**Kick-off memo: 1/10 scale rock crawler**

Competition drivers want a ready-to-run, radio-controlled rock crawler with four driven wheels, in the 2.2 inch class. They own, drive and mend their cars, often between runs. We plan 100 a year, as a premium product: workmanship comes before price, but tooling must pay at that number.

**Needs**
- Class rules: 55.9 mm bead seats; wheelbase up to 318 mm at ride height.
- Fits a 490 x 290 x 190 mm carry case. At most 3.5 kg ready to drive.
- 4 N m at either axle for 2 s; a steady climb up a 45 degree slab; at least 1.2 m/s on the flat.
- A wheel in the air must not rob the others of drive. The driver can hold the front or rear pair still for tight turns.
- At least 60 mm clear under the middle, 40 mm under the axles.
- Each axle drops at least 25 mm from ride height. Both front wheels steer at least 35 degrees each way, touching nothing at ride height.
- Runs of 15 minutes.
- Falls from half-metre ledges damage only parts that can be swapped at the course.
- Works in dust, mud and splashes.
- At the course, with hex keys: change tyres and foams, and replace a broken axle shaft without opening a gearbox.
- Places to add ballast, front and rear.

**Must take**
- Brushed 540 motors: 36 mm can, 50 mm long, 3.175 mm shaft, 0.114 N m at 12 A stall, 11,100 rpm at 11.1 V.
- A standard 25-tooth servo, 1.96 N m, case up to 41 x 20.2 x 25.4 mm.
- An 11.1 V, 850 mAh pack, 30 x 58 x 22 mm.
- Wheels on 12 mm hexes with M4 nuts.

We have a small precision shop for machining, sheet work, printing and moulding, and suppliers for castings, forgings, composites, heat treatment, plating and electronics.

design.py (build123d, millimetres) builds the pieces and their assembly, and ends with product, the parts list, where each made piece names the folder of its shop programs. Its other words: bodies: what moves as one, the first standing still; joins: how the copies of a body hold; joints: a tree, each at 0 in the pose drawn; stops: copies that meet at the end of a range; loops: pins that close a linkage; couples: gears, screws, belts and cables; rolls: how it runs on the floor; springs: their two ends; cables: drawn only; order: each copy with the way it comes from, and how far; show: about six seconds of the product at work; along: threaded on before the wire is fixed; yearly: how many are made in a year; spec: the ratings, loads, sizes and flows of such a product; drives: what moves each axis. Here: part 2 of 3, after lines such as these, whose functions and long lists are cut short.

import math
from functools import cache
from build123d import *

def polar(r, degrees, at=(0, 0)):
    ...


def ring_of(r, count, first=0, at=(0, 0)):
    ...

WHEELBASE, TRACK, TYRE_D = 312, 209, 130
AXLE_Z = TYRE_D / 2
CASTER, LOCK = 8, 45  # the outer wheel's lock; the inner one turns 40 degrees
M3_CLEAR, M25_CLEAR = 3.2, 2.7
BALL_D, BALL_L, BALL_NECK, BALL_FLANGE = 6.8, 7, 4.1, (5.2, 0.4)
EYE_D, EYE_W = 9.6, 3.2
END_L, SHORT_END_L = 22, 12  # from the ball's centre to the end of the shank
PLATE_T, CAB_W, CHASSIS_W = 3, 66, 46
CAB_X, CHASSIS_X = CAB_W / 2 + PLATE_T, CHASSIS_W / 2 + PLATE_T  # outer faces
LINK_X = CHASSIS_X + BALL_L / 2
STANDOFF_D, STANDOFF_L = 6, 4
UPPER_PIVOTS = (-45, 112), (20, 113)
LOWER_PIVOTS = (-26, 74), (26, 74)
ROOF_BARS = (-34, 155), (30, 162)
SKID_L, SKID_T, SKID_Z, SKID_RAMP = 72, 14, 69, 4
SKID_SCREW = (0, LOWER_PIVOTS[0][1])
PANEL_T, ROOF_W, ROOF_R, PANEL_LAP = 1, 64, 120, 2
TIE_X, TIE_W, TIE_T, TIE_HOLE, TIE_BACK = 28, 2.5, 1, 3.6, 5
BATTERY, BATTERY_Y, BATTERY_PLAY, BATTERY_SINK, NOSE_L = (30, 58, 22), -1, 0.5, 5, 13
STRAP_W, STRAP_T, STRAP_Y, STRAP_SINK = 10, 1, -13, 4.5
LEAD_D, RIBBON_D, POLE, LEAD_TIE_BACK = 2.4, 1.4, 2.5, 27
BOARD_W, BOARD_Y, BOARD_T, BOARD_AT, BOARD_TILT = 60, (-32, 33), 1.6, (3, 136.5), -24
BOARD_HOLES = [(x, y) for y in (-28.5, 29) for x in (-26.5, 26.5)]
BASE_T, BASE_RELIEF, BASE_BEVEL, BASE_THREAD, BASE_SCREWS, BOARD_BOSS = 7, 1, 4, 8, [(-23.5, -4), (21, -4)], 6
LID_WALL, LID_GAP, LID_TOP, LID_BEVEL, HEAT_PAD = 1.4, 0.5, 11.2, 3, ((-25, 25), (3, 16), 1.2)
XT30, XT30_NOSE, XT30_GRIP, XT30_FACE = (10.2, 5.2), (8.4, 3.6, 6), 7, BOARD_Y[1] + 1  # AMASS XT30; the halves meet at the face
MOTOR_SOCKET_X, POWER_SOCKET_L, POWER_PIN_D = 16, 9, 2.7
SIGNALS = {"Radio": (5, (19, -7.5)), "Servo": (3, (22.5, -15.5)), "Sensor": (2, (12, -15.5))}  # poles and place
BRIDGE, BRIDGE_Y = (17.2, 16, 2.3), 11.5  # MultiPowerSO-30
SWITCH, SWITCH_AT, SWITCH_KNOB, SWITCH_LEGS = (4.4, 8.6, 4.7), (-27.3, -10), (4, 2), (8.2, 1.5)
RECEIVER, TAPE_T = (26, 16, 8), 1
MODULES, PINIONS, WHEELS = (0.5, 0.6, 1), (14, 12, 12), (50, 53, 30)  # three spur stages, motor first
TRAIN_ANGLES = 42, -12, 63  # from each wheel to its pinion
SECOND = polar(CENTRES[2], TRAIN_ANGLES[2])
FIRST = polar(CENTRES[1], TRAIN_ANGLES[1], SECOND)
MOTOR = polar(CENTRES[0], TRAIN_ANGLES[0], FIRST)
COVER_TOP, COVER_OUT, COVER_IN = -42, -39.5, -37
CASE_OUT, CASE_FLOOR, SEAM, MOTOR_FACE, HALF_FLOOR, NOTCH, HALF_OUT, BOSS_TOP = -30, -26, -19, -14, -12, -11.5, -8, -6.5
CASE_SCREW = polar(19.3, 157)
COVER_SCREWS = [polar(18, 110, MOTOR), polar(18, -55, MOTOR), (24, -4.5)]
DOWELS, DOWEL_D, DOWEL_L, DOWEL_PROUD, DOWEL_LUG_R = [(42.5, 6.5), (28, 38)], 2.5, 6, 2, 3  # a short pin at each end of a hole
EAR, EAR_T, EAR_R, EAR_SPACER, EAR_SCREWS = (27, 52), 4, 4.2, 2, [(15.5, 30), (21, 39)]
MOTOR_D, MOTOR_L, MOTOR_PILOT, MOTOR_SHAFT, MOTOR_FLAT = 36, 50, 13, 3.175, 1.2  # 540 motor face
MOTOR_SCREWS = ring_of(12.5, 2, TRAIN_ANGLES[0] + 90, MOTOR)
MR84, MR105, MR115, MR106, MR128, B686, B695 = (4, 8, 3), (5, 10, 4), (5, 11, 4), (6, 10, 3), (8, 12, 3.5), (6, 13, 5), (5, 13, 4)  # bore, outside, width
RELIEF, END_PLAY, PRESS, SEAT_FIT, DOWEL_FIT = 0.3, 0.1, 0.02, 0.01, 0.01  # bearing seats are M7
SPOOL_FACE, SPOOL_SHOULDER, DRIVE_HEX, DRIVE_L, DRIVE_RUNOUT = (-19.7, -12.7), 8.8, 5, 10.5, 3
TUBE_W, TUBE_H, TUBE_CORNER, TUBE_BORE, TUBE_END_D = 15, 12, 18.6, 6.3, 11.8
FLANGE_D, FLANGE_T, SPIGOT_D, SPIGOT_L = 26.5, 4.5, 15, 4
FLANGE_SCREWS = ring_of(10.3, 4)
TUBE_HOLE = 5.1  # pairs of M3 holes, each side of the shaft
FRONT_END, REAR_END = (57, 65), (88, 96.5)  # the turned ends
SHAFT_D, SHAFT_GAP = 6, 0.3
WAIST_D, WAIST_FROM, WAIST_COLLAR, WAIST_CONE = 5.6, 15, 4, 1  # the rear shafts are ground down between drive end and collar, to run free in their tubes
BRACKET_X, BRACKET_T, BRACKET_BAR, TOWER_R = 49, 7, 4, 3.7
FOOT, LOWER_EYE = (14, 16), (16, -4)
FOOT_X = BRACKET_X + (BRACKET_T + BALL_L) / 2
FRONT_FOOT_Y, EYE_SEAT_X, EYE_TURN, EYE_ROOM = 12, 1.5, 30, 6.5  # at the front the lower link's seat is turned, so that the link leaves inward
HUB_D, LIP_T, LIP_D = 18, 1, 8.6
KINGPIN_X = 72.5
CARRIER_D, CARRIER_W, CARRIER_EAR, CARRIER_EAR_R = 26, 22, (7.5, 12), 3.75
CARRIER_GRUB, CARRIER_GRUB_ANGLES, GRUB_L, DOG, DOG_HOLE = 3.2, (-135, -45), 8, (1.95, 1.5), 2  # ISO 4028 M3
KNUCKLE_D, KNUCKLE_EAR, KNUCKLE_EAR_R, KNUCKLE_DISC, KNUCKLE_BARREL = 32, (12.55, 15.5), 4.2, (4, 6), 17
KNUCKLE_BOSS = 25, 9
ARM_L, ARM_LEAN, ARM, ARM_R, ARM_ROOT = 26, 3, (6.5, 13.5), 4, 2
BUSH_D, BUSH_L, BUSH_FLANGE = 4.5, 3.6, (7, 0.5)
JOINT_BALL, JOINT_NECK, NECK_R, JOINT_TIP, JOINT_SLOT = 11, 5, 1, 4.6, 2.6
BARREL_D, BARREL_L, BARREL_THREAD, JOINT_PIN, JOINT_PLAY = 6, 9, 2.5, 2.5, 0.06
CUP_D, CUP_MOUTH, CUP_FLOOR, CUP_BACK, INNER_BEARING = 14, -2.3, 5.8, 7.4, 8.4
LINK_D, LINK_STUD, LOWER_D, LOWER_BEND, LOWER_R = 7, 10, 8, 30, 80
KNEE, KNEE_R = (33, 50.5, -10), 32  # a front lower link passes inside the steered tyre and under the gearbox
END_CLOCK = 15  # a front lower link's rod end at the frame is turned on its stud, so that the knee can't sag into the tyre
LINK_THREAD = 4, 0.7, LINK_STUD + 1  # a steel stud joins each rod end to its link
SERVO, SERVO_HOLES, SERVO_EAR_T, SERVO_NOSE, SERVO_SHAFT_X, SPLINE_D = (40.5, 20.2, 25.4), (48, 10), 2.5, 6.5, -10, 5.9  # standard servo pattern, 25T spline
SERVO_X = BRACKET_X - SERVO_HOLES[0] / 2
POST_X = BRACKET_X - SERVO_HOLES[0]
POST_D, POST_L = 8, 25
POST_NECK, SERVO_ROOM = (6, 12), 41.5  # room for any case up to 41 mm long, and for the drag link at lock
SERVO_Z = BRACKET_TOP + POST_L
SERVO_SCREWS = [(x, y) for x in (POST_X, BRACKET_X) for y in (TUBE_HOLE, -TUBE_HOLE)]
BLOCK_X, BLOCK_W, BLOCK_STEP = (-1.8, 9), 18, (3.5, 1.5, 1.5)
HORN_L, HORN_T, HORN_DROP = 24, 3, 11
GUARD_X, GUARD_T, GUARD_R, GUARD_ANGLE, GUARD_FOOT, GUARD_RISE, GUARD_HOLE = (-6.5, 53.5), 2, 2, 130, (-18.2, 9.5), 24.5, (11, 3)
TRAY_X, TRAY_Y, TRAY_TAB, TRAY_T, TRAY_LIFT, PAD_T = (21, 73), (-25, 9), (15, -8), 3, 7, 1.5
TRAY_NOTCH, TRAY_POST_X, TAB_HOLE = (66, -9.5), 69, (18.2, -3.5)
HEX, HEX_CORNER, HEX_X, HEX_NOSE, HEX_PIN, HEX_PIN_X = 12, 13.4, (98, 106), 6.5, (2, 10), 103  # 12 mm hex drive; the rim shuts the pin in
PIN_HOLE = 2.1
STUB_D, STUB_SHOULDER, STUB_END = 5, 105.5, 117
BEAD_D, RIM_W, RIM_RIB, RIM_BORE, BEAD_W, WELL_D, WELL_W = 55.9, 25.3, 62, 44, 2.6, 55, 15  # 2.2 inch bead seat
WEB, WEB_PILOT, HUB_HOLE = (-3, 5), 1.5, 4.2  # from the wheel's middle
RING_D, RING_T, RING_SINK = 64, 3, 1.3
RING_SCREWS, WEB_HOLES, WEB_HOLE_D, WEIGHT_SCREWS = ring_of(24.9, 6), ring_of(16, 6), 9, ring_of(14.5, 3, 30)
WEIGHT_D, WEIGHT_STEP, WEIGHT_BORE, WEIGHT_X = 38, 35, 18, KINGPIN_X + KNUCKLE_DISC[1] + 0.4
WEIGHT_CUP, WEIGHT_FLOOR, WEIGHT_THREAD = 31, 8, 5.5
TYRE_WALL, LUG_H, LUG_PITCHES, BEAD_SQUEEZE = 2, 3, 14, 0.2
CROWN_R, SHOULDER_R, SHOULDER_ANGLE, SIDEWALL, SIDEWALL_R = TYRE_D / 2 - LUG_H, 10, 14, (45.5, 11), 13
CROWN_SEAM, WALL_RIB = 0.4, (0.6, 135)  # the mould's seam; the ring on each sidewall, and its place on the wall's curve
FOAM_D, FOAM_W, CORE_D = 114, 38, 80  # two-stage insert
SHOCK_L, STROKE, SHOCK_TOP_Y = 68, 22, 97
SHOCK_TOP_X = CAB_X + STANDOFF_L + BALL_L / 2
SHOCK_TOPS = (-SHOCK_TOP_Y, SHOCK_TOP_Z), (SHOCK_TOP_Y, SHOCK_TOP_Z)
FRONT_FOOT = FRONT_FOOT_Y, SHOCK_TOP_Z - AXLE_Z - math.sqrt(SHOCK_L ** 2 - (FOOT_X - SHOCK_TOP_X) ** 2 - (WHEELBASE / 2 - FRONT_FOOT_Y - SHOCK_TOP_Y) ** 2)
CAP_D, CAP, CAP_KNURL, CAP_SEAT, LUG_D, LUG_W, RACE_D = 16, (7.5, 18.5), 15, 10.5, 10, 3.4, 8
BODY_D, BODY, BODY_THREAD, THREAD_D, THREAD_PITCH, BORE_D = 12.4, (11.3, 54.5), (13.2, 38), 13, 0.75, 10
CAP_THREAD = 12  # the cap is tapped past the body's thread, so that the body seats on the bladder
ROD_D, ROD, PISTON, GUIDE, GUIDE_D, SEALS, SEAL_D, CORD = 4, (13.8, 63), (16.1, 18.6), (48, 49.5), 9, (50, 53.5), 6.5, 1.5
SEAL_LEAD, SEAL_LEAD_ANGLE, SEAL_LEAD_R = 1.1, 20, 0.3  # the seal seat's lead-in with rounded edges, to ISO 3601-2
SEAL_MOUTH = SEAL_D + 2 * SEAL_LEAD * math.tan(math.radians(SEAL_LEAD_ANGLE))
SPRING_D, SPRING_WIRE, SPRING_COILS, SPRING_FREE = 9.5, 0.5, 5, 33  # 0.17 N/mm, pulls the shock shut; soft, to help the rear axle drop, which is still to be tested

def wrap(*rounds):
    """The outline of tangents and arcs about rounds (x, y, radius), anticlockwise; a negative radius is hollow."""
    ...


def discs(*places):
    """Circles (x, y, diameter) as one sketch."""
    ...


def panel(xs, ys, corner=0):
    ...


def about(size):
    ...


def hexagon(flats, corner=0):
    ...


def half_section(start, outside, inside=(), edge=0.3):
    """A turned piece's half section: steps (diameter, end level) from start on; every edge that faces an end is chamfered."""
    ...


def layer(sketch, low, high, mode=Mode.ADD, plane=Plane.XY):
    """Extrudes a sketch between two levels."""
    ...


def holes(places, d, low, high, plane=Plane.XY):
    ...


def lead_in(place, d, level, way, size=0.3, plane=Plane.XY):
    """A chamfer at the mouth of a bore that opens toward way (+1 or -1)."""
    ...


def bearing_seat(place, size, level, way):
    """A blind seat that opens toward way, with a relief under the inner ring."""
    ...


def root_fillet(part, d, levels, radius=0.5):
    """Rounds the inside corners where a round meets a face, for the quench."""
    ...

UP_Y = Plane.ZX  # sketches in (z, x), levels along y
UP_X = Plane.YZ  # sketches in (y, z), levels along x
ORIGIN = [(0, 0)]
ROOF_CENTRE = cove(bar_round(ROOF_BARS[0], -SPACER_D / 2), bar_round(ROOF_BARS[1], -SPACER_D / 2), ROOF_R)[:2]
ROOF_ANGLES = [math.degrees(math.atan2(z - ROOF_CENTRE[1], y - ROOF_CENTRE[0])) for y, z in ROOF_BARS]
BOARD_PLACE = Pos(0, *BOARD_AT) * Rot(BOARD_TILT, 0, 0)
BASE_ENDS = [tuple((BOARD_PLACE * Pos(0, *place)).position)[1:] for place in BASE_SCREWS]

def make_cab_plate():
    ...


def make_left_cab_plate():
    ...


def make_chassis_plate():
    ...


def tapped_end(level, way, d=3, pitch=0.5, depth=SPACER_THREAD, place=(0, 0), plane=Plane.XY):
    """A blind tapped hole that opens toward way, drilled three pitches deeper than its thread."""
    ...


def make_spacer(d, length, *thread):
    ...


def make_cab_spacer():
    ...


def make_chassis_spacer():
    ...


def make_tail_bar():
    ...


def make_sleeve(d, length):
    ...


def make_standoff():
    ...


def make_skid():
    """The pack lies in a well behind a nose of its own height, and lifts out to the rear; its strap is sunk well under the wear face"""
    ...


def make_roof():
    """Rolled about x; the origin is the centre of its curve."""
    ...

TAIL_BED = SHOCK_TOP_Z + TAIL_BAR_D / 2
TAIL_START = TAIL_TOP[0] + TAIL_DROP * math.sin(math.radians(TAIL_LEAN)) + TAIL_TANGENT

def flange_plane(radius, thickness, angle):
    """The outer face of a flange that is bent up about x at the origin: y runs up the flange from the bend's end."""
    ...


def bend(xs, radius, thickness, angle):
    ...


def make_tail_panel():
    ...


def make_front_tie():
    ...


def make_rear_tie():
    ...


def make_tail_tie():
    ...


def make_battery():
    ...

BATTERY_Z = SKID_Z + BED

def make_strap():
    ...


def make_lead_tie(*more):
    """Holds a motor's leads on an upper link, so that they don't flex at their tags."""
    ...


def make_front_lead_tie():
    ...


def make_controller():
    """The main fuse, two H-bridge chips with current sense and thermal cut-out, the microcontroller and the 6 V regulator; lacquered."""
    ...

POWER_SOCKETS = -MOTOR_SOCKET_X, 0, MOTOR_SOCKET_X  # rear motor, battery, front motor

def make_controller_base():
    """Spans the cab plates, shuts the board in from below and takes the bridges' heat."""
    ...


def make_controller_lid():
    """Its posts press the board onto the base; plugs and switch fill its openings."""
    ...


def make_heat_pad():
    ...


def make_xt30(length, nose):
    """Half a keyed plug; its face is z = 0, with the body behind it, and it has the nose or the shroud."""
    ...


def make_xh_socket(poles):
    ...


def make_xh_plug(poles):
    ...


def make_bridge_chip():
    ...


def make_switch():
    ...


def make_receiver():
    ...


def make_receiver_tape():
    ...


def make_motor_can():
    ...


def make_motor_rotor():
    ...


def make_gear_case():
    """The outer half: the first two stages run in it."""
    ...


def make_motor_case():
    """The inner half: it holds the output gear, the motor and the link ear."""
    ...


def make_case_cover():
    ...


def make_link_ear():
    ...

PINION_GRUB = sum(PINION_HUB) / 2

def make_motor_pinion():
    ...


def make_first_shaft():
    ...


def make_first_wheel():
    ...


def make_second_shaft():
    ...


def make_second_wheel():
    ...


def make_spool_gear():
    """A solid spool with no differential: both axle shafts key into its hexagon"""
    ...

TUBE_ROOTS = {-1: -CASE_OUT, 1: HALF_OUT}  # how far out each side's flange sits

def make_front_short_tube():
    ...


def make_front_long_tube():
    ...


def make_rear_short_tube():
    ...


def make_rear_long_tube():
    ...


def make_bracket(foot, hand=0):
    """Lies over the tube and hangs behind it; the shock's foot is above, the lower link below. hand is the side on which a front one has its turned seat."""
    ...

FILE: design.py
def eye_seat(hand):
    across, along = polar(1, EYE_TURN)
    return Plane((*LOWER_EYE, hand * EYE_SEAT_X), x_dir=(0, 1, 0), z_dir=(along, 0, hand * across))


def make_link_bracket():
    return make_bracket(FOOT)


def make_right_front_bracket():
    return make_bracket(FRONT_FOOT, -1)


def make_left_front_bracket():
    return make_bracket(FRONT_FOOT, 1)


HUB_GRUB = REAR_END[0] + 2.5


def make_rear_hub():
    """Its lip keeps the wheel bearing in the tube"""
    end = REAR_END[1]
    with BuildPart() as hub:
        revolve(half_section(REAR_END[0], [(HUB_D, end + LIP_T)], [(TUBE_END_D + 0.04, end), (LIP_D, end + LIP_T)]), Axis.Z)
        holes([(0, HUB_GRUB)], 3, *about(HUB_D), UP_X)
    return hub.part


WHEEL_END = [(STUB_D, STUB_SHOULDER), (3, STUB_SHOULDER + 1.2), (4, STUB_END)]  # journal, relief, M4 thread
SHAFT_STARTS = {side: side * SEAM + SHAFT_GAP for side in (-1, 1)}


def drive_end(start):
    """Six flats that run out in a radius, clear of the spool."""
    flat = panel((DRIVE_HEX / 2, DRIVE_HEX / 2 + 3 * DRIVE_RUNOUT), (start - 2 * DRIVE_RUNOUT, start + DRIVE_L + DRIVE_RUNOUT), DRIVE_RUNOUT)
    for angle in range(30, 360, 60):
        layer(flat, *about(SHAFT_D), Mode.SUBTRACT, Plane(Rot(0, 0, angle) * Plane.XZ.location))


REAR_SHOULDER = REAR_END[1] - MR105[2] - END_PLAY


def shaft_waist(start):
    """The outline of a rear shaft's waist, as (radius, level)."""
    low, high = start + WAIST_FROM, REAR_SHOULDER - WAIST_COLLAR
    return [(SHAFT_D / 2, low), (WAIST_D / 2, low + WAIST_CONE), (WAIST_D / 2, high - WAIST_CONE), (SHAFT_D / 2, high)]


def make_rear_shaft(side):
    start = SHAFT_STARTS[side]
    with BuildPart() as shaft:
        revolve(half_section(start, [(SHAFT_D, REAR_SHOULDER), *WHEEL_END]), Axis.Z)
        with BuildSketch(Plane.XZ):
            Polygon(*shaft_waist(start), align=None)
        revolve(axis=Axis.Z, mode=Mode.SUBTRACT)
        drive_end(start)
        holes([(0, HEX_PIN_X)], PIN_HOLE, *about(SHAFT_D), UP_X)
    return shaft.part


def make_rear_short_shaft():
    return make_rear_shaft(-1)


def make_rear_long_shaft():
    return make_rear_shaft(1)


# ================================================================ steering; z outward from the kingpin, y up along it
NECK_END, NECK_CONE, SLOT_SWING = -6.3, -7.3, LOCK + 3


def make_front_shaft(side):
    """The ball end of the shaft joint: a barrel turns in it, and the cross pin swings in its slot"""
    start, r, neck = SHAFT_STARTS[side] - KINGPIN_X, JOINT_BALL / 2, JOINT_NECK / 2
    blend = neck + NECK_R, -math.sqrt((r + NECK_R) ** 2 - (neck + NECK_R) ** 2)
    root, tip = tuple(size * r / (r + NECK_R) for size in blend), (math.sqrt(r * r - JOINT_TIP ** 2), JOINT_TIP)
    with BuildPart() as shaft:
        with BuildSketch(Plane.XZ):
            with BuildLine():
                Polyline(tip, (0, JOINT_TIP), (0, start), (SHAFT_D / 2 - 0.3, start), (SHAFT_D / 2, start + 0.3), (SHAFT_D / 2, NECK_CONE), (neck, NECK_END), (neck, blend[1]))
                TangentArc((neck, blend[1]), root, tangent=(0, 1))
                ThreePointArc(root, (r, 0), tip)
            make_face()
        revolve(axis=Axis.Z)
        drive_end(start)
        holes(ORIGIN, BARREL_D + JOINT_PLAY, *about(JOINT_BALL + 1), UP_Y)
        for angle in (0, 180):
            with BuildSketch() as fan:
                Polygon((0, 0), polar(JOINT_BALL, 90 + angle - SLOT_SWING), polar(JOINT_BALL, 90 + angle + SLOT_SWING), align=None)
            layer(fan.sketch_local, *about(JOINT_SLOT - 0.02), Mode.SUBTRACT, UP_Y)
            for swing in (-SLOT_SWING, SLOT_SWING):
                holes(ORIGIN, JOINT_SLOT, 0, JOINT_BALL, Plane(Rot(0, angle + swing, 0) * UP_X.location))
    return shaft.part


def make_front_short_shaft():
    return make_front_shaft(-1)


def make_front_long_shaft():
    return make_front_shaft(1)


def make_joint_barrel():
    with BuildPart() as barrel:
        revolve(half_section(-BARREL_L / 2, [(BARREL_D, BARREL_L / 2)]), Axis.Z)
        holes(ORIGIN, JOINT_PIN + JOINT_PLAY, *about(BARREL_D), UP_X)
        holes(ORIGIN, BARREL_THREAD, *about(BARREL_L))
    return barrel.part


KNUCKLE_END = REAR_END[1] - KINGPIN_X


def make_stub_axle():
    cup = JOINT_BALL + 0.1
    with BuildPart() as stub:
        revolve(half_section(CUP_MOUTH, [(CUP_D, CUP_BACK), (B686[0] + 1.6, INNER_BEARING - END_PLAY), (B686[0], KNUCKLE_END - B695[2] - END_PLAY),
                                         *[(d, x - KINGPIN_X) for d, x in WHEEL_END]], [(cup, CUP_FLOOR), (0, STUB_END - KINGPIN_X)]), Axis.Z)
        root_fillet(stub, cup, [CUP_FLOOR])
        lead_in((0, 0), cup, CUP_MOUTH, -1, 0.8)
        holes(ORIGIN, JOINT_PIN + JOINT_PLAY, *about(CUP_D), UP_X)
        holes(ORIGIN, PIN_HOLE, *about(CUP_D), UP_Y)  # the key reaches the barrel's set screw
        holes([(0, HEX_PIN_X - KINGPIN_X)], PIN_HOLE, *about(CUP_D), UP_X)
    return stub.part


CARRIER = FRONT_END[0] - KINGPIN_X, FRONT_END[1] + LIP_T - KINGPIN_X


STOP_BEVEL = CARRIER_W / 2 + CARRIER[1] - ARM_ROOT / math.sin(math.radians(LOCK))  # the outer knuckle's arm lies on it at full lock


def make_hub_carrier():
    """Two dog-point screws enter holes in the tube: they set the caster and keep it on. Its flats seat the kingpin bushes, its bevels stop the steering"""
    with BuildPart() as carrier:
        revolve(half_section(CARRIER[0], [(CARRIER_D, CARRIER_EAR_R + 1)], [(TUBE_END_D + 0.03, CARRIER[1] - LIP_T), (LIP_D, CARRIER_EAR_R + 1)], edge=0), Axis.Z)
        lead_in((0, 0), TUBE_END_D + 0.03, CARRIER[0], -1)
        with BuildSketch() as fork:
            add(panel(CARRIER, about(CARRIER_W)))
            chamfer(fork.vertices().group_by(Axis.X)[-1], STOP_BEVEL)
            add(panel((CARRIER[1], 0), about(2 * CARRIER_EAR_R)))
            Circle(CARRIER_EAR_R)
        layer(fork.sketch_local, *about(2 * CARRIER_EAR[1]), Mode.INTERSECT, UP_Y)
        layer(panel(about(CARRIER_D), about(2 * CARRIER_EAR[0])), CARRIER[1], CARRIER_EAR_R, Mode.SUBTRACT)
        holes(ORIGIN, 3, *about(CARRIER_D), UP_Y)
        for angle in CARRIER_GRUB_ANGLES:
            holes([(0, CARRIER[0] + CARRIER_GRUB)], 3, 0, CARRIER_D, UP_X.rotated((0, 0, angle)))
    return carrier.part


def knuckle_outline():
    with BuildSketch() as outline:
        Circle(KNUCKLE_D / 2)
        Rectangle(KNUCKLE_D, 2 * KNUCKLE_EAR[1], mode=Mode.INTERSECT)
    return outline.sketch


def make_left_knuckle():
    low, high = KNUCKLE_DISC
    with BuildPart() as knuckle:
        layer(knuckle_outline(), -KNUCKLE_EAR_R, high)
        layer(panel(about(KNUCKLE_D), about(2 * KNUCKLE_EAR[0])), -KNUCKLE_EAR_R, low, Mode.SUBTRACT)
        with BuildSketch() as plan:
            add(wrap((0, 0, KNUCKLE_EAR_R), (low + 0.5, -KNUCKLE_EAR_R * 2, 0.5), (low + 0.5, KNUCKLE_EAR_R * 2, 0.5)))
            add(panel((low, high), about(KNUCKLE_D)))
        layer(plan.sketch_local, *about(KNUCKLE_D), Mode.INTERSECT, UP_Y)
        with BuildSketch() as arm:
            add(wrap((-ARM_LEAN, -ARM_L, ARM_R), (high - 3, -KNUCKLE_D / 2 - 2, 3), (high - 2, -KNUCKLE_D / 2 + 4, 2), (ARM_ROOT - 6, -KNUCKLE_D / 2 + 2, -6)))
            add(panel((ARM_ROOT, high), (-KNUCKLE_D / 2 + 4, -KNUCKLE_EAR_R * 2)))
        layer(arm.sketch_local, *ARM, plane=UP_Y)
        layer(panel((ARM_ROOT, high), (-KNUCKLE_D / 2 + 4, 0)), KNUCKLE_EAR[0], ARM[1], plane=UP_Y)
        layer(discs((0, 0, KNUCKLE_BOSS[0])), high, KNUCKLE_BOSS[1])
        layer(discs((0, 0, KNUCKLE_BARREL)), high, KNUCKLE_END)
        holes(ORIGIN, CUP_D + 0.6, low, INNER_BEARING)
        holes(ORIGIN, LIP_D, low, KNUCKLE_END)
        bearing_seat((0, 0), B686, INNER_BEARING, -1)
        holes(ORIGIN, B695[1] - SEAT_FIT, KNUCKLE_END - B695[2], KNUCKLE_END)
        lead_in((0, 0), B695[1] - SEAT_FIT, KNUCKLE_END, 1)
        holes(ORIGIN, BUSH_D + 0.04, KNUCKLE_EAR[0], KNUCKLE_D, UP_Y)
        holes(ORIGIN, BUSH_D + 0.04, -KNUCKLE_D, -KNUCKLE_EAR[0], UP_Y)
        holes([(-ARM_LEAN, -ARM_L)], 3, *ARM, UP_Y)
    return knuckle.part


def make_right_knuckle():
    with BuildPart() as knuckle:
        add(make_left_knuckle())
        mirror(about=Plane.YZ, mode=Mode.REPLACE)
    return knuckle.part


def make_kingpin_bush():
    with BuildPart() as bush:
        revolve(half_section(0, [BUSH_FLANGE, (BUSH_D, BUSH_L)], [(3.05, BUSH_L)], edge=0.1), Axis.Z)
    return bush.part


# ================================================================ servo mount and tray
def make_servo_post():
    with BuildPart() as post:
        revolve(half_section(0, [(POST_D, POST_L - POST_NECK[1]), (POST_NECK[0], POST_L)], [(M3_CLEAR, POST_L)], edge=0.1), Axis.Z)
    return post.part


def make_post_block():
    with BuildPart() as block:
        layer(panel(BLOCK_X, about(BLOCK_W), 1), 0, BRACKET_BAR)
        layer(panel((-BLOCK_W, BLOCK_STEP[0]), (-BLOCK_W, BLOCK_STEP[1] - BLOCK_W / 2), 1.5), 0, BLOCK_STEP[2], Mode.SUBTRACT)
        holes([(POST_X, -TUBE_HOLE), (POST_X, TUBE_HOLE)], M3_CLEAR, 0, BRACKET_BAR)
    return block.part


GUARD_NOTCH = (SERVO_X - SERVO_ROOM / 2, SERVO_X + SERVO_ROOM / 2), -SERVO[1] / 2 - 0.4
GUARD_SCREWS = [(x, y - GUARD_FOOT[0]) for x, y in SERVO_SCREWS]
GUARD_DEPTH, GUARD_CORNER = GUARD_FOOT[1] - GUARD_FOOT[0], 2.5
GUARD_BEND = GUARD_X[0] + GUARD_CORNER, GUARD_X[1] - GUARD_CORNER


def make_servo_plate():
    """The foot lies on the servo's ears; the face leans back over the servo, which props it under a knock. The origin is where the bend starts."""
    face = flange_plane(GUARD_R, GUARD_T, GUARD_ANGLE)
    with BuildPart() as plate:
        layer(panel(GUARD_X, (0, GUARD_DEPTH), GUARD_CORNER), 0, GUARD_T)
        layer(panel(GUARD_NOTCH[0], (GUARD_NOTCH[1] - GUARD_FOOT[0], 2 * GUARD_DEPTH), 1), 0, GUARD_T, Mode.SUBTRACT)
        bend(GUARD_BEND, GUARD_R, GUARD_T, GUARD_ANGLE)
        layer(panel([-x for x in GUARD_X], (0, GUARD_RISE), GUARD_CORNER), 0, GUARD_T, plane=face)
        holes(GUARD_SCREWS, M3_CLEAR, 0, GUARD_T)
        holes([(-GUARD_HOLE[0], GUARD_HOLE[1])], 3, 0, GUARD_T, face)
    return plate.part


TRAY_SCREWS = [(BRACKET_X, -TUBE_HOLE), (BRACKET_X, TUBE_HOLE), (TRAY_POST_X, -TUBE_HOLE)]
FLAT_HEAD = 6.72, 1.86  # ISO 10642 M3


def tray_outline(*inner_end):
    (left, right), (near, far), (x, y) = TRAY_X, TRAY_Y, TRAY_NOTCH
    return wrap((left + 2, near + 2, 2), (x - 2, near + 2, 2), (x + 2, y - 2, -2), (right - 2, y + 2, 2), (right - 2, far - 2, 2), *inner_end)


def make_tray():
    (left, _), (_, far), (tab, step) = TRAY_X, TRAY_Y, TRAY_TAB
    with BuildPart() as tray:
        layer(tray_outline((tab + 2, far - 2, 2), (tab + 2, step + 2, 2), (left - 2, step - 2, -2)), 0, TRAY_T)
        holes([*TRAY_SCREWS, TAB_HOLE], M3_CLEAR, 0, TRAY_T)
        for place in TRAY_SCREWS:
            lead_in(place, M3_CLEAR, TRAY_T, 1, (FLAT_HEAD[0] - M3_CLEAR) / 2)
    return tray.part


def make_tray_spacer():
    return make_sleeve(STANDOFF_D, TRAY_LIFT)


def make_tray_post():
    return make_sleeve(STANDOFF_D, BRACKET_BAR + TRAY_LIFT)


def make_tray_pad():
    with BuildPart() as pad:
        layer(tray_outline((TRAY_X[0] + 2, TRAY_Y[1] - 2, 2)), 0, PAD_T)
    return pad.part


# ================================================================ wheels
def make_wheel_hex():
    with BuildPart() as drive:
        revolve(half_section(REAR_END[1] + END_PLAY, [(HEX_NOSE, HEX_X[0]), (HEX_CORNER, HEX_X[1])], [(STUB_D + 0.03, HEX_X[1])]), Axis.Z)
        layer(Rot(0, 0, 30) * hexagon(HEX), REAR_END[1], HEX_X[1], Mode.INTERSECT)
        holes([(0, HEX_PIN_X)], PIN_HOLE, *about(HEX_CORNER), UP_X)
    return drive.part


HUB_FACE = HEX_X[1] - TRACK / 2


def make_rim():
    """The beads lie on its two seats, and the rings press them against its ribs"""
    half = RIM_W / 2
    with BuildPart() as rim:
        revolve(half_section(-half, [(BEAD_D, BEAD_W - half), (RIM_RIB, -WELL_W / 2), (WELL_D, WELL_W / 2), (RIM_RIB, half - BEAD_W), (BEAD_D, half)],
                             [(RIM_BORE, WEB[0]), (HUB_HOLE, WEB[1]), (RIM_BORE, half)], edge=0.5), Axis.Z)
        layer(discs((0, 0, WEIGHT_BORE - 0.1)), WEB[0] - WEB_PILOT, WEB[0])
        layer(Rot(0, 0, 30) * hexagon(HEX + 0.1, 1.05), WEB[0] - WEB_PILOT, HUB_FACE, Mode.SUBTRACT)
        holes(RING_SCREWS, M25_CLEAR, -half, half)
        holes(WEB_HOLES, WEB_HOLE_D, *WEB)
        holes(WEIGHT_SCREWS, M3_CLEAR, *WEB)
    return rim.part


def make_outer_ring():
    with BuildPart() as ring:
        revolve(half_section(0, [(RING_D, RING_T)], [(RIM_BORE, RING_T)], edge=0.4), Axis.Z)
        holes(RING_SCREWS, M25_CLEAR, 0, RING_T)
        holes(RING_SCREWS, 4.8, RING_T - RING_SINK, RING_T)
    return ring.part


def make_inner_ring():
    with BuildPart() as ring:
        revolve(half_section(0, [(RING_D, RING_T)], [(RIM_BORE, RING_T)], edge=0.4), Axis.Z)
        holes(RING_SCREWS, 2.5, 0, RING_T)
    return ring.part


WEIGHT_END = TRACK / 2 + WEB[0]


def make_wheel_weight():
    with BuildPart() as weight:
        revolve(half_section(WEIGHT_X, [(WEIGHT_STEP, WEIGHT_X + 1), (WEIGHT_D, WEIGHT_END)],
                             [(WEIGHT_CUP, WEIGHT_END - WEIGHT_FLOOR), (WEIGHT_BORE, WEIGHT_END)], edge=0.5), Axis.Z)
        for place in WEIGHT_SCREWS:
            tapped_end(WEIGHT_END, 1, depth=WEIGHT_THREAD, place=place)
    return weight.part


SHOULDER = polar(CROWN_R - SHOULDER_R, SHOULDER_ANGLE)


def carcass(grow, lugs=False):
    """The section (radius, across) that the tyre's skin encloses, grown outward; for lugs it runs straight down from the shoulders."""
    side = (LUG_ROOT - 4, SHOULDER[1], SHOULDER_R + grow) if lugs else (*SIDEWALL, SIDEWALL_R + grow)
    return wrap((0, 0, CROWN_R + grow), (*SHOULDER, SHOULDER_R + grow), side, (side[0], -side[1], side[2]), (SHOULDER[0], -SHOULDER[1], SHOULDER_R + grow))


# Lugs of one pitch on one half of the tread, as seen from outside: (across, along); a curve through the points, closed straight.
CLAW = [(20, -4.6), (16, -4.9), (12, -3.6), (7, -2.2), (3.2, 1.5), (2.6, 5.4), (5.5, 6.6), (10, 5.8), (13, 4.2), (17, 4.4), (20, 4.2)]
CLAW_GROOVE = [(18, -2.2), (15, -2.3), (11.5, -1), (7.5, 0.2), (5.2, 3.2), (6.5, 4.2), (10, 3.2), (13, 1.8), (18, 1.9)]
BAR = [(18, -2), (14, -2.2), (9, -1), (5.5, 0.2), (4.6, 2.8), (7, 3.6), (11, 2.4), (14, 1.6), (18, 1.3)]
CLAW_HEEL = [(21.2, -4.6), (28, -4.2), (28, 3.8), (21.2, 4.2)]
BLOCK = [(20.5, -2.6), (28, -2.4), (28, 2.4), (20.5, 2.6)]
SLIVER = [(0.8, -4.2), (2.2, -4.6), (3.2, 2), (3, 4.4), (0.8, 4.4)]
CHIP = [(0.8, -2), (4, 1.6), (0.8, 1.8)]
LUG_ROOT, STAGGER = 48, 1.5


def lug_prism(points, side, turn):
    with BuildPart() as prism:
        with BuildSketch(Plane(Rot(0, 0, turn) * UP_X.offset(LUG_ROOT).location)):
            with BuildLine():
                corners = [(along, side * across) for across, along in points]
                Spline(*corners) if len(corners) > 5 else Polyline(*corners)
                Line(corners[-1], corners[0])
            make_face()
        extrude(amount=TYRE_D / 4)
    return prism.part


def tyre_inside():
    return Plane.XZ * (carcass(-TYRE_WALL) + panel((BEAD_D / 4, SIDEWALL[0]), about(RIM_W - 2 * (BEAD_W + BEAD_SQUEEZE))))


def make_tyre():
    pitch, outer = 360 / LUG_PITCHES, RIM_W / 2 + BEAD_SQUEEZE
    with BuildPart() as tread:
        revolve(Plane.XZ * carcass(LUG_H, True), Axis.Z)
    with BuildPart() as groove_floor:
        revolve(Plane.XZ * carcass(LUG_H / 2, True), Axis.Z)
    lugs = []
    for side in (-1, 1):
        turn = 180 + pitch / 4 + side * STAGGER / 2
        lugs.append((tread.part & lug_prism(CLAW, side, turn)) - (lug_prism(CLAW_GROOVE, side, turn) - groove_floor.part))
        for points, at in ((CLAW_HEEL, 0), (BAR, 0.5), (BLOCK, 0.48), (SLIVER, 0.5) if side > 0 else (CHIP, 0.38)):
            lugs.append(tread.part & lug_prism(points, side, turn + at * pitch))
    rib_r, rib_across = polar(SIDEWALL_R, WALL_RIB[1], SIDEWALL)
    ridges = discs((CROWN_R, 0, 2 * CROWN_SEAM), *[(rib_r, side * rib_across, 2 * WALL_RIB[0]) for side in (-1, 1)])
    with BuildPart() as tyre:
        revolve(Plane.XZ * (carcass(0) + panel((BEAD_D / 2, SIDEWALL[0]), about(2 * outer)) + ridges), Axis.Z)
        add([Rot(0, 0, k * pitch) * lug for k in range(LUG_PITCHES) for lug in lugs], clean=False)
        revolve(tyre_inside(), Axis.Z, mode=Mode.SUBTRACT, clean=False)
    return tyre.part


def make_foam_ring(outside, inside, width):
    with BuildPart() as ring:
        layer(discs((0, 0, outside)), *about(width))
        holes(ORIGIN, inside, *about(width))
    return ring.part


def make_soft_insert():
    return make_foam_ring(FOAM_D, CORE_D, FOAM_W)


def make_firm_insert():
    return make_foam_ring(CORE_D, WELL_D, WELL_W)


# ================================================================ shocks
# Each is filled with 30-weight silicone oil, rod in, and keeps 0.5 ml of air for the rod's 0.28 ml
def make_shock_cap():
    with BuildPart() as cap:
        with BuildSketch(Plane.XZ):
            with BuildLine():
                Polyline((LUG_D / 2, 0), (LUG_D / 2, CAP[0]), (CAP_D / 2 - 1.8, CAP[0]), (CAP_D / 2 - 0.3, CAP[0] + 1.5), (CAP_D / 2 - 0.3, CAP_KNURL - 0.3), (CAP_D / 2, CAP_KNURL),
                         (CAP_D / 2, CAP[1] - 0.3), (CAP_D / 2 - 0.3, CAP[1]), (0, CAP[1]), (0, -LUG_D / 2))
                RadiusArc((0, -LUG_D / 2), (LUG_D / 2, 0), -LUG_D / 2)
            make_face()
        revolve(axis=Axis.Z)
        for d, level in ((THREAD_D, CAP_THREAD), (THREAD_D - THREAD_PITCH, CAP_SEAT), (BORE_D - 1, CAP_SEAT - 1.2)):
            holes(ORIGIN, d, level, CAP[1])
        for way in (-1, 1):
            layer(panel((way * LUG_W / 2, way * CAP_D), about(CAP_D)), -LUG_D, CAP[0], Mode.SUBTRACT)
        holes(ORIGIN, RACE_D, *about(LUG_W), UP_X)
    return cap.part

def make_shock_body():
    with BuildPart() as body:
        revolve(half_section(BODY[0], [(THREAD_D - 1, BODY_THREAD[0]), (THREAD_D, BODY_THREAD[1]), (BODY_D, BODY[1])],
                             [(BORE_D, GUIDE[0]), (GUIDE_D, GUIDE[1]), (SEAL_D, SEALS[1]), (ROD_D + 0.05, BODY[1])], edge=0.2), Axis.Z)
        with BuildSketch(Plane.XZ):
            Polygon((BODY_D / 2 - 1.4, BODY[1]), (BODY_D / 2, BODY[1] - 1.4), (BODY_D / 2, BODY[1]), align=None)
        revolve(axis=Axis.Z, mode=Mode.SUBTRACT)
        with BuildSketch(Plane.XZ):
            with BuildLine():
                FilletPolyline((GUIDE_D / 2, GUIDE[1]), (SEAL_MOUTH / 2, GUIDE[1]), (SEAL_D / 2, GUIDE[1] + SEAL_LEAD), (SEAL_D / 2, SEALS[1]), radius=SEAL_LEAD_R)
                Polyline((SEAL_D / 2, SEALS[1]), (0, SEALS[1]), (0, GUIDE[1]), (GUIDE_D / 2, GUIDE[1]))
            make_face()
        revolve(axis=Axis.Z, mode=Mode.SUBTRACT)
    return body.part


ROD_SHOULDERS = PISTON[1], SHOCK_L - SHORT_END_L


def make_shock_rod():
    low, high = ROD_SHOULDERS
    with BuildPart() as rod:
        revolve(half_section(ROD[0], [(3, low - 1), (2.2, low), (ROD_D, high), (2.2, high + 1), (3, ROD[1])], edge=0.2), Axis.Z)
    return rod.part


PISTON_PORTS = ring_of(3.7, 2)


def make_shock_piston():
    with BuildPart() as piston:
        revolve(half_section(PISTON[0], [(BORE_D - 0.1, PISTON[1])], [(3.05, PISTON[1])], edge=0.1), Axis.Z)
        holes(PISTON_PORTS, 1, *PISTON)
    return piston.part


def make_rod_guide():
    """Its nose keeps the seals in, past their lead-in; its sleeve stops the piston at full droop."""
    with BuildPart() as guide:
        revolve(half_section(PISTON[1] + STROKE, [(6, GUIDE[0]), (GUIDE_D + 0.04, GUIDE[1]), (SEAL_D, SEALS[0])], [(ROD_D + 0.05, SEALS[0])], edge=0.2), Axis.Z)
    return guide.part


SPRING_L = GUIDE[0] - PISTON[1]


def make_shock_spring():
    with BuildPart() as spring:
        layer(discs((0, 0, SPRING_D)), 0, SPRING_L)
        holes(ORIGIN, SPRING_D - 2 * SPRING_WIRE, 0, SPRING_L)
    return spring.part


def make_bladder():
    with BuildPart() as bladder:
        revolve(half_section(CAP_SEAT - 0.1, [(THREAD_D - 1, BODY[0] + 0.1), (BORE_D - 1, ROD[0] - 0.6)], [(BORE_D - 2.2, ROD[0] - 1.2), (0, ROD[0] - 0.6)], edge=0), Axis.Z)
    return bladder.part


# ================================================================ where the links run
AXLES = [Pos(0, -WHEELBASE / 2, AXLE_Z), Pos(0, WHEELBASE / 2, AXLE_Z) * Rot(0, 0, 180)]  # front, rear; y toward the frame
BOXES = [axle * UP_X.location for axle in AXLES]
CORNERS = [(k, side) for k in (0, 1) for side in (-1, 1)]  # front right, front left, rear left, rear right
OUTWARD = [Vector(side * (1 - 2 * k), 0, 0) for k, side in CORNERS]
HUBS = [AXLES[k] * Plane((0, 0, 0), x_dir=(0, side, 0), z_dir=(side, 0, 0)).location for k, side in CORNERS]  # z outward from the vehicle's middle
JOINTS = [hub * Pos(0, 0, KINGPIN_X) for hub in HUBS[:2]]
KNUCKLES = [joint * Rot(0, 0, -side * CASTER) for joint, side in zip(JOINTS, (-1, 1))]
KINGPIN, UP = Vector(0, *polar(1, 90 - CASTER)), Vector(0, 0, 1)
SERVO_PLACE = AXLES[0] * Pos(SERVO_X, 0, SERVO_Z)
OUTPUT_PLACE = SERVO_PLACE * Pos(SERVO_SHAFT_X, 0, 0)


def spot(place, *point):
    return (place * Pos(*point)).position


def on_frame(x, places):
    return [out * x + Vector(0, *places[k]) for out, (k, _) in zip(OUTWARD, CORNERS)]


def on_axle(x, places):
    return [spot(AXLES[k], side * x, *places[k]) for k, side in CORNERS]


BRACKETS = [BOXES[k] * Pos(0, 0, side * BRACKET_X) for k, side in CORNERS]
EYE_SEATS = [bracket * eye_seat(side).location for bracket, side in zip(BRACKETS, (-1, 1))]
EYE_BOLTS = [spot(seat, 0, 0, 1) - seat.position for seat in EYE_SEATS] + OUTWARD[2:]
UPPER_BALLS = list(zip(on_frame(LINK_X, UPPER_PIVOTS), on_axle((EAR_T + BALL_L) / 2 + EAR_SPACER, (EAR, EAR))))
LOWER_BALLS = list(zip(on_frame(LINK_X, LOWER_PIVOTS), [spot(seat, 0, 0, BALL_L / 2) for seat in EYE_SEATS] + on_axle(FOOT_X, (LOWER_EYE, LOWER_EYE))[2:]))
SHOCK_BALLS = list(zip(on_frame(SHOCK_TOP_X, SHOCK_TOPS), on_axle(FOOT_X, (FRONT_FOOT, FOOT))))
TIE_BALLS = [spot(knuckle, -side * ARM_L, ARM[1] + BALL_L / 2, -ARM_LEAN) for knuckle, side in zip(KNUCKLES, (-1, 1))]
DRAG_BALLS = [spot(OUTPUT_PLACE, 0, -HORN_L, HORN_T + BALL_L / 2 - HORN_DROP), TIE_BALLS[1] + KINGPIN * BALL_L]  # right on the tie rod's ball, to keep the lever short


def span(balls):
    return (balls[1] - balls[0]).length


def rod_length(balls):
    return math.floor(10 * (span(balls) - 2 * END_L)) / 10


def make_link(balls):
    return make_spacer(LINK_D, rod_length(balls), *LINK_THREAD)


def make_front_upper_link():
    return make_link(UPPER_BALLS[0])


def make_rear_upper_link():
    return make_link(UPPER_BALLS[2])


def make_tie_rod():
    return make_link(TIE_BALLS)


def make_drag_link():
    """Runs from the servo to the long screw on the left knuckle; too short for studs, it is steel with its own threads"""
    half = rod_length(DRAG_BALLS) / 2
    with BuildPart() as link:
        revolve(half_section(-half - LINK_STUD, [(4, -half - 1.2), (3, -half), (LINK_D, half), (3, half + 1.2), (4, half + LINK_STUD)]), Axis.Z)
    return link.part


KNEES = [*[spot(AXLES[0], side * KNEE[0], *KNEE[1:]) for side in (-1, 1)],  # where a lower link's two straights would meet
         *[(a + b) / 2 + (b - a).cross(UP).cross(b - a).normalized() * span((a, b)) / 2 * math.tan(math.radians(LOWER_BEND / 2)) for a, b in LOWER_BALLS[2:]]]
LOWERS = [Plane((a + b) / 2, x_dir=b - a, z_dir=(b - a).cross(knee - a)) for (a, b), knee in zip(LOWER_BALLS, KNEES)]


def lower_path(c, radius):
    """A lower link's end faces, the straight behind each and the angle of its bend; its balls lie on the x axis."""
    knee = LOWERS[c].to_local_coords(KNEES[c])
    balls = [LOWERS[c].to_local_coords(ball) for ball in LOWER_BALLS[c]]
    angle = (knee - balls[0]).get_angle(balls[1] - knee)
    return ([Plane(ball, x_dir=(0, 0, 1), z_dir=knee - ball).offset(END_L) for ball in balls],
            [(knee - ball).length - END_L - radius * math.tan(math.radians(angle / 2)) for ball in balls], angle)


def make_bent_link(c, radius):
    (first, last), straights, _ = lower_path(c, radius)
    with BuildPart() as link:
        with BuildLine() as path:
            start = Line(first.origin, first.offset(straights[0]).origin)
            TangentArc(start @ 1, last.offset(straights[1]).origin, tangent=start % 1)
            Line(last.offset(straights[1]).origin, last.origin)
        with BuildSketch(first):
            Circle(LOWER_D / 2)
        sweep(path=path.line)
        for end in (first, last):
            tapped_end(0, -1, *LINK_THREAD, plane=end)
    return link.part


def make_lower_link():
    """The rear pair, bowed upward for ground clearance."""
    return make_bent_link(2, LOWER_R)


def make_front_lower_link():
    """Cranked inward, so that the tyre is free at full lock"""
    return make_bent_link(0, KNEE_R)


# ================================================================ standard parts
def socket(flats, top, depth):
    layer(hexagon(flats), top - depth, top, Mode.SUBTRACT)


@cache
def make_button_screw(d, length):
    across, high, key = {2.5: (4.7, 1.4, 1.5), 3: (5.7, 1.65, 2)}[d]
    with BuildPart() as screw:
        with BuildSketch(Plane.XZ):
            with BuildLine():
                Polyline((key * 0.62, high), (0, high), (0, -length), (d / 2 - 0.3, -length), (d / 2, 0.3 - length), (d / 2, 0), (across / 2, 0), (across / 2, 0.25))
                RadiusArc((across / 2, 0.25), (key * 0.62, high), -across / 2)
            make_face()
        revolve(axis=Axis.Z)
        socket(key, high, 1)
    return screw.part


@cache
def make_cap_screw(d, length):
    across, key = {2.5: (4.5, 2), 3: (5.5, 2.5)}[d]
    with BuildPart() as screw:
        revolve(half_section(-length, [(d, 0), (across, d)], edge=0.2), Axis.Z)
        socket(key, d, d * 0.55)
    return screw.part


def make_flat_screw(length):
    across, high = FLAT_HEAD
    with BuildPart() as screw:
        with BuildSketch(Plane.XZ):
            Polygon((0, 0), (0, -length), (1.2, -length), (1.5, 0.3 - length), (1.5, -high), (across / 2, 0), align=None)
        revolve(axis=Axis.Z)
        socket(2, 0, 1.3)
    return screw.part


@cache
def make_set_screw(d, length):
    with BuildPart() as screw:
        revolve(half_section(-length, [(d, 0)]), Axis.Z)
        socket(d / 2, 0, d * 0.4)
    return screw.part


def make_dog_screw():
    with BuildPart() as screw:
        revolve(half_section(-GRUB_L, [(DOG[0], DOG[1] - GRUB_L), (3, 0)], edge=0.2), Axis.Z)
        socket(1.5, 0, 1.2)
    return screw.part


@cache
def make_nut(d, flats, high, collar=0):
    with BuildPart() as nut:
        revolve(half_section(0, [(flats * 1.155, high), *([(flats - 0.3, collar)] if collar else [])], [(d, collar or high)], edge=0.35), Axis.Z)
        layer(hexagon(flats), 0, collar or high, Mode.INTERSECT)
    return nut.part


def make_washer(bore, outside, thickness):
    with BuildPart() as washer:
        layer(discs((0, 0, outside)), 0, thickness)
        holes(ORIGIN, bore, 0, thickness)
    return washer.part


def make_dowel(d, length):
    with BuildPart() as pin:
        revolve(half_section(0, [(d, length)], edge=0.2), Axis.Z)
    return pin.part


def make_o_ring():
    with BuildPart() as ring:
        Torus((ROD_D + CORD) / 2, CORD / 2)
    return ring.part


@cache
def make_bearing_ring(size, outer):
    bore, outside, width = size
    split = bore + (outside - bore) / 3
    with BuildPart() as ring:
        revolve(half_section(0, [(outside if outer else split, width)], [(split + 0.1 if outer else bore, width)], edge=0.15), Axis.Z)
    return ring.part


def make_ball():
    with BuildPart() as ball:
        Sphere(BALL_D / 2)
        layer(discs((0, 0, BALL_NECK)), *about(BALL_L))
        for way in (-1, 1):
            layer(discs((0, 0, BALL_FLANGE[0])), *sorted((way * BALL_L / 2, way * (BALL_L / 2 - BALL_FLANGE[1]))))
        holes(ORIGIN, 3.05, *about(BALL_L))
    return ball.part


def make_eye(length, d, thread):
    """A moulded rod end: the ball's centre is the origin and the shank runs along x."""
    neck = min(EYE_D / 2 + 0.8, length - END_THREADS[thread])
    with BuildPart() as end:
        layer(wrap((0, 0, EYE_D / 2), (EYE_D / 2 + 1.5, 0, 2.3)), *about(EYE_W))
        with BuildSketch():
            Polygon((neck - 1.2, 0), (length, 0), (length, d / 2), (length - (length - EYE_D / 2) / 2.3, d / 2), (neck, 2.2), (neck - 1.2, EYE_W / 2 - 0.1), align=None)
        revolve(axis=Axis.X)
        Sphere(BALL_D / 2 + 0.03, mode=Mode.SUBTRACT)
        holes(ORIGIN, thread, length - END_THREADS[thread], length, UP_X)
        lead_in((0, 0), thread, length, 1, 0.2, UP_X)
    return end.part


END_THREADS = {4: 11, 3: 7.5}


def make_race():
    with BuildPart() as race:
        layer(discs((0, 0, RACE_D + 0.03)), *about(EYE_W))
        Sphere(BALL_D / 2 + 0.03, mode=Mode.SUBTRACT)
    return race.part


# ================================================================ placing
def aim(origin, z, x=None):
    """A place with its z along z and, if given, its x as near x as can be."""
    z = Vector(z).normalized()
    return Plane(origin, x_dir=None if x is None else Vector(x) - z * z.dot(Vector(x)), z_dir=z).location


def eye_at(centre, toward, bolt):
    toward = toward.normalized()
    return aim(centre, bolt - toward * toward.dot(bolt), toward)


def between(balls):
    return aim((balls[0] + balls[1]) / 2, balls[1] - balls[0])


def across(x, places):
    """Screw seats on both sides of the frame, heads outward."""
    return [aim((side * x, *place), (side, 0, 0)) for place in places for side in (-1, 1)]


FLIP = Rot(180, 0, 0)
SHOCKS = [aim(foot, top - foot, out) for (top, foot), out in zip(SHOCK_BALLS, OUTWARD)]
ROD_ENDS = [  # ball centre, the way into its link, the bolt's axis
    *[(a, b - a, out) for balls, out in zip(UPPER_BALLS, OUTWARD) for a, b in (balls, balls[::-1])],
    *[(ball, knee - ball, bolt) for balls, knee, *bolts in zip(LOWER_BALLS, KNEES, OUTWARD, EYE_BOLTS) for ball, bolt in zip(balls, bolts)],
    *[(a, b - a, KINGPIN) for a, b in (TIE_BALLS, TIE_BALLS[::-1])],
    (DRAG_BALLS[0], DRAG_BALLS[1] - DRAG_BALLS[0], UP), (DRAG_BALLS[1], DRAG_BALLS[0] - DRAG_BALLS[1], KINGPIN)]
END_CLOCKS = {8 + 2 * c: END_CLOCK * OUTWARD[c].X for c in (0, 1)}
TUBE_PLACES = [hub * Pos(0, 0, TUBE_ROOTS[side]) for hub, (_, side) in zip(HUBS, CORNERS)]
WHEEL_PLACES = [hub * Pos(0, 0, TRACK / 2) for hub in HUBS]
LEAD_TIES = [aim(ear + (pivot - ear).normalized() * LEAD_TIE_BACK, ear - pivot, out) for (pivot, ear), out in zip(UPPER_BALLS[1::2], OUTWARD[1::2])]
RECEIVER_PLACE = Pos(0, *ROOF_CENTRE) * Rot(ROOF_ANGLES[1] + math.degrees(RECEIVER[1] / ROOF_R) - 90, 0, 0) * Pos(0, 0, ROOF_R - TAPE_T)
POWER_PLACES = [BOARD_PLACE * aim((x, XT30_FACE, BOARD_T + XT30[1] / 2), (0, 1, 0), (1, 0, 0)) for x in POWER_SOCKETS]
SIGNAL_PLACES = {name: BOARD_PLACE * Pos(*place, BOARD_T) for name, (_, place) in SIGNALS.items()}
DOG_SCREW_PLACE = aim((TUBE_END_D / 2 + GRUB_L - DOG[1], 0, CARRIER[0] + CARRIER_GRUB), (1, 0, 0))
PIVOT_NUT = 2.4


def mesh_angles(stage):
    """How far a stage's pinion and wheel are turned so that a tooth of one stands in a gap of the other; the spool stays square to its shafts."""
    to_pinion = TRAIN_ANGLES[stage]
    wheel = 0 if stage == 2 else to_pinion
    return to_pinion + 180 + 180 / PINIONS[stage] + (to_pinion - wheel) * WHEELS[stage] / PINIONS[stage], wheel


def in_box(place, level=0, turn=0):
    return [box * Pos(*place, level) * Rot(0, 0, turn) for box in BOXES]


def in_boxes(places, level, flip=Pos()):
    return [box * Pos(*place, level) * flip for box in BOXES for place in places]


BEARINGS = {  # size and places
    "First bearing": (MR84, [box * Pos(*FIRST, z) for box in BOXES for z in (COVER_IN - MR84[2], SEAM)]),
    "Second bearing": (MR115, [box * Pos(*SECOND, z) for box in BOXES for z in (COVER_IN - MR115[2], HALF_FLOOR)]),
    "Spool bearing": (MR128, [place * Pos(0, 0, -SPIGOT_L) for place in TUBE_PLACES]),
    "Shaft bearing": (MR106, [hub * Pos(0, 0, FRONT_END[1] - MR106[2]) for hub in HUBS[:2]]),
    "Knuckle bearing": (B686, [joint * Pos(0, 0, INNER_BEARING) for joint in JOINTS]),
    "Stub bearing": (B695, [joint * Pos(0, 0, KNUCKLE_END - B695[2]) for joint in JOINTS]),
    "Wheel bearing": (MR105, [hub * Pos(0, 0, REAR_END[1] - MR105[2]) for hub in HUBS[2:]])}


def copies(piece, places):
    return [place * piece for place in places]


def rings(name, outer):
    size, places = BEARINGS[name]
    return copies(make_bearing_ring(size, outer), places)


if __name__ == "__main__":
    ball, lock_nut, o_ring, standoff = make_ball(), make_nut(3, 5.5, 2.4, 4), make_o_ring(), make_standoff()
    sideways = UP_X.location
    assembly = Compound(children=[
        *copies(make_skid(), [Pos(0, 0, SKID_Z)]),  # Skid
        *copies(make_chassis_plate(), [Pos(x, 0, 0) * sideways for x in (-CHASSIS_X, CHASSIS_W / 2)]),  # Chassis plate
        Pos(-CAB_X, 0, 0) * sideways * make_cab_plate(),  # Cab plate-1
        Pos(CAB_W / 2, 0, 0) * sideways * make_left_cab_plate(),  # Left cab plate-1
        *copies(make_chassis_spacer(), [Pos(0, *place) * sideways for place in UPPER_PIVOTS]),  # Chassis spacer
        *copies(make_cab_spacer(), [Pos(0, *place) * sideways for place in (SHOCK_TOPS[0], *ROOF_BARS)]),  # Cab spacer
        Pos(0, *SHOCK_TOPS[1]) * sideways * make_tail_bar(),  # Tail bar-1
        *copies(make_button_screw(3, 12), across(CHASSIS_X, [SKID_SCREW])),  # Skid screw
        *copies(make_button_screw(3, 10), across(CAB_X, [*ROOF_BARS, *BASE_ENDS])),  # Cab screw
        Pos(0, *ROOF_CENTRE) * make_roof(),  # Roof-1
        Pos(0, TAIL_START, TAIL_BED) * make_tail_panel(),  # Tail panel-1
        *copies(make_front_tie(), [Pos(x, 0, 0) * sideways for x in (-TIE_X, TIE_X)]),  # Front tie
        *copies(make_rear_tie(), [Pos(x, 0, 0) * sideways for x in (-TIE_X, TIE_X)]),  # Rear tie
        sideways * make_tail_tie(),  # Tail tie-1
        Pos(0, BATTERY_Y, BATTERY_Z) * make_battery(),  # Battery-1
        Pos(0, STRAP_Y, 0) * Plane.XZ.location * make_strap(),  # Battery strap-1
        BOARD_PLACE * make_controller(),  # Controller-1
        BOARD_PLACE * make_controller_base(),  # Controller base-1
        BOARD_PLACE * make_controller_lid(),  # Controller lid-1
        BOARD_PLACE * Pos(0, 0, -BASE_RELIEF) * make_heat_pad(),  # Heat pad-1
        *copies(make_button_screw(2.5, 16), [BOARD_PLACE * Pos(*place, LID_TOP) for place in BOARD_HOLES]),  # Board screw
        POWER_PLACES[1] * make_xt30(POWER_SOCKET_L, False),  # Battery socket-1
        POWER_PLACES[1] * FLIP * make_xt30(XT30_GRIP, True),  # Battery plug-1
        *copies(make_xt30(POWER_SOCKET_L / 2, True), POWER_PLACES[::2]),  # Motor socket
        *copies(make_xt30(XT30_GRIP + 2, False), [place * FLIP for place in POWER_PLACES[::2]]),  # Motor plug
        SIGNAL_PLACES["Radio"] * make_xh_socket(SIGNALS["Radio"][0]),  # Radio socket-1
        SIGNAL_PLACES["Radio"] * make_xh_plug(SIGNALS["Radio"][0]),  # Radio plug-1
        SIGNAL_PLACES["Servo"] * make_xh_socket(SIGNALS["Servo"][0]),  # Servo socket-1
        SIGNAL_PLACES["Servo"] * make_xh_plug(SIGNALS["Servo"][0]),  # Servo plug-1
        SIGNAL_PLACES["Sensor"] * make_xh_socket(SIGNALS["Sensor"][0]),  # Sensor socket-1
        SIGNAL_PLACES["Sensor"] * make_xh_plug(SIGNALS["Sensor"][0]),  # Sensor plug-1
        BOARD_PLACE * Pos(*SWITCH_AT, BOARD_T) * make_switch(),  # Switch-1
        *copies(make_bridge_chip(), [BOARD_PLACE * Pos(x, BRIDGE_Y, BOARD_T) for x in POWER_SOCKETS[::2]]),  # Bridge chip
        RECEIVER_PLACE * make_receiver(),  # Receiver-1
        RECEIVER_PLACE * make_receiver_tape(),  # Receiver tape-1
        LEAD_TIES[0] * make_front_lead_tie(),  # Front lead tie-1
        LEAD_TIES[1] * make_lead_tie(),  # Rear lead tie-1

        *copies(make_gear_case(), BOXES),  # Gear case
        *copies(make_motor_case(), BOXES),  # Motor case
        *copies(make_case_cover(), BOXES),  # Case cover
        *copies(make_link_ear(), BOXES),  # Link ear
        *copies(make_dowel(DOWEL_D, DOWEL_L), [box * Pos(*place, z) for box in BOXES for z in (COVER_IN - DOWEL_PROUD, SEAM + DOWEL_PROUD - DOWEL_L) for place in DOWELS]),  # Case dowel
        *copies(make_cap_screw(2.5, 16), in_boxes([CASE_SCREW], NOTCH)),  # Case screw
        *copies(make_button_screw(2.5, 25), in_boxes(COVER_SCREWS, COVER_OUT, FLIP)),  # Cover screw
        *copies(make_button_screw(3, 12), in_boxes(EAR_SCREWS[:1], EAR_T / 2)),  # Ear screw
        *copies(make_button_screw(3, 30), in_boxes(EAR_SCREWS[1:], EAR_T / 2)),  # Long ear screw
        *copies(make_motor_can(), in_box(MOTOR, MOTOR_FACE)),  # Motor
        *copies(make_motor_rotor(), in_box(MOTOR, MOTOR_FACE, mesh_angles(0)[0])),  # Motor rotor
        *copies(make_cap_screw(3, 8), in_boxes(MOTOR_SCREWS, SEAM, FLIP)),  # Motor screw
        *copies(make_motor_pinion(), in_box(MOTOR, 0, mesh_angles(0)[0])),  # Motor pinion
        *copies(make_set_screw(3, 3), [place * Pos(MOTOR_FLAT + 3, 0, 0) * Rot(0, 90, 0) for place in in_box(MOTOR, PINION_GRUB, mesh_angles(0)[0])]),  # Pinion screw
        *copies(make_first_wheel(), in_box(FIRST, 0, mesh_angles(0)[1])),  # First wheel
        *copies(make_first_shaft(), in_box(FIRST, 0, mesh_angles(1)[0])),  # First shaft
        *copies(make_second_wheel(), in_box(SECOND, 0, mesh_angles(1)[1])),  # Second wheel
        *copies(make_second_shaft(), in_box(SECOND, 0, mesh_angles(2)[0])),  # Second shaft
        *copies(make_spool_gear(), BOXES),  # Spool gear
        *rings("First bearing", True),  # First bearing
        *rings("First bearing", False),  # First bearing ring
        *rings("Second bearing", True),  # Second bearing
        *rings("Second bearing", False),  # Second bearing ring
        *rings("Spool bearing", True),  # Spool bearing
        *rings("Spool bearing", False),  # Spool bearing ring
        *rings("Shaft bearing", True),  # Shaft bearing
        *rings("Shaft bearing", False),  # Shaft bearing ring
        *rings("Knuckle bearing", True),  # Knuckle bearing
        *rings("Knuckle bearing", False),  # Knuckle bearing ring
        *rings("Stub bearing", True),  # Stub bearing
        *rings("Stub bearing", False),  # Stub bearing ring
        *rings("Wheel bearing", True),  # Wheel bearing
        *rings("Wheel bearing", False),  # Wheel bearing ring

        TUBE_PLACES[0] * make_front_short_tube(),  # Front short tube-1
        TUBE_PLACES[1] * make_front_long_tube(),  # Front long tube-1
        TUBE_PLACES[2] * make_rear_short_tube(),  # Rear short tube-1
        TUBE_PLACES[3] * make_rear_long_tube(),  # Rear long tube-1
        *copies(make_button_screw(2.5, 8), [tube * Pos(*place, FLANGE_T) for tube in TUBE_PLACES for place in FLANGE_SCREWS]),  # Flange screw
        BRACKETS[0] * make_right_front_bracket(),  # Right front bracket-1
        BRACKETS[1] * make_left_front_bracket(),  # Left front bracket-1
        *copies(make_link_bracket(), BRACKETS[2:]),  # Link bracket
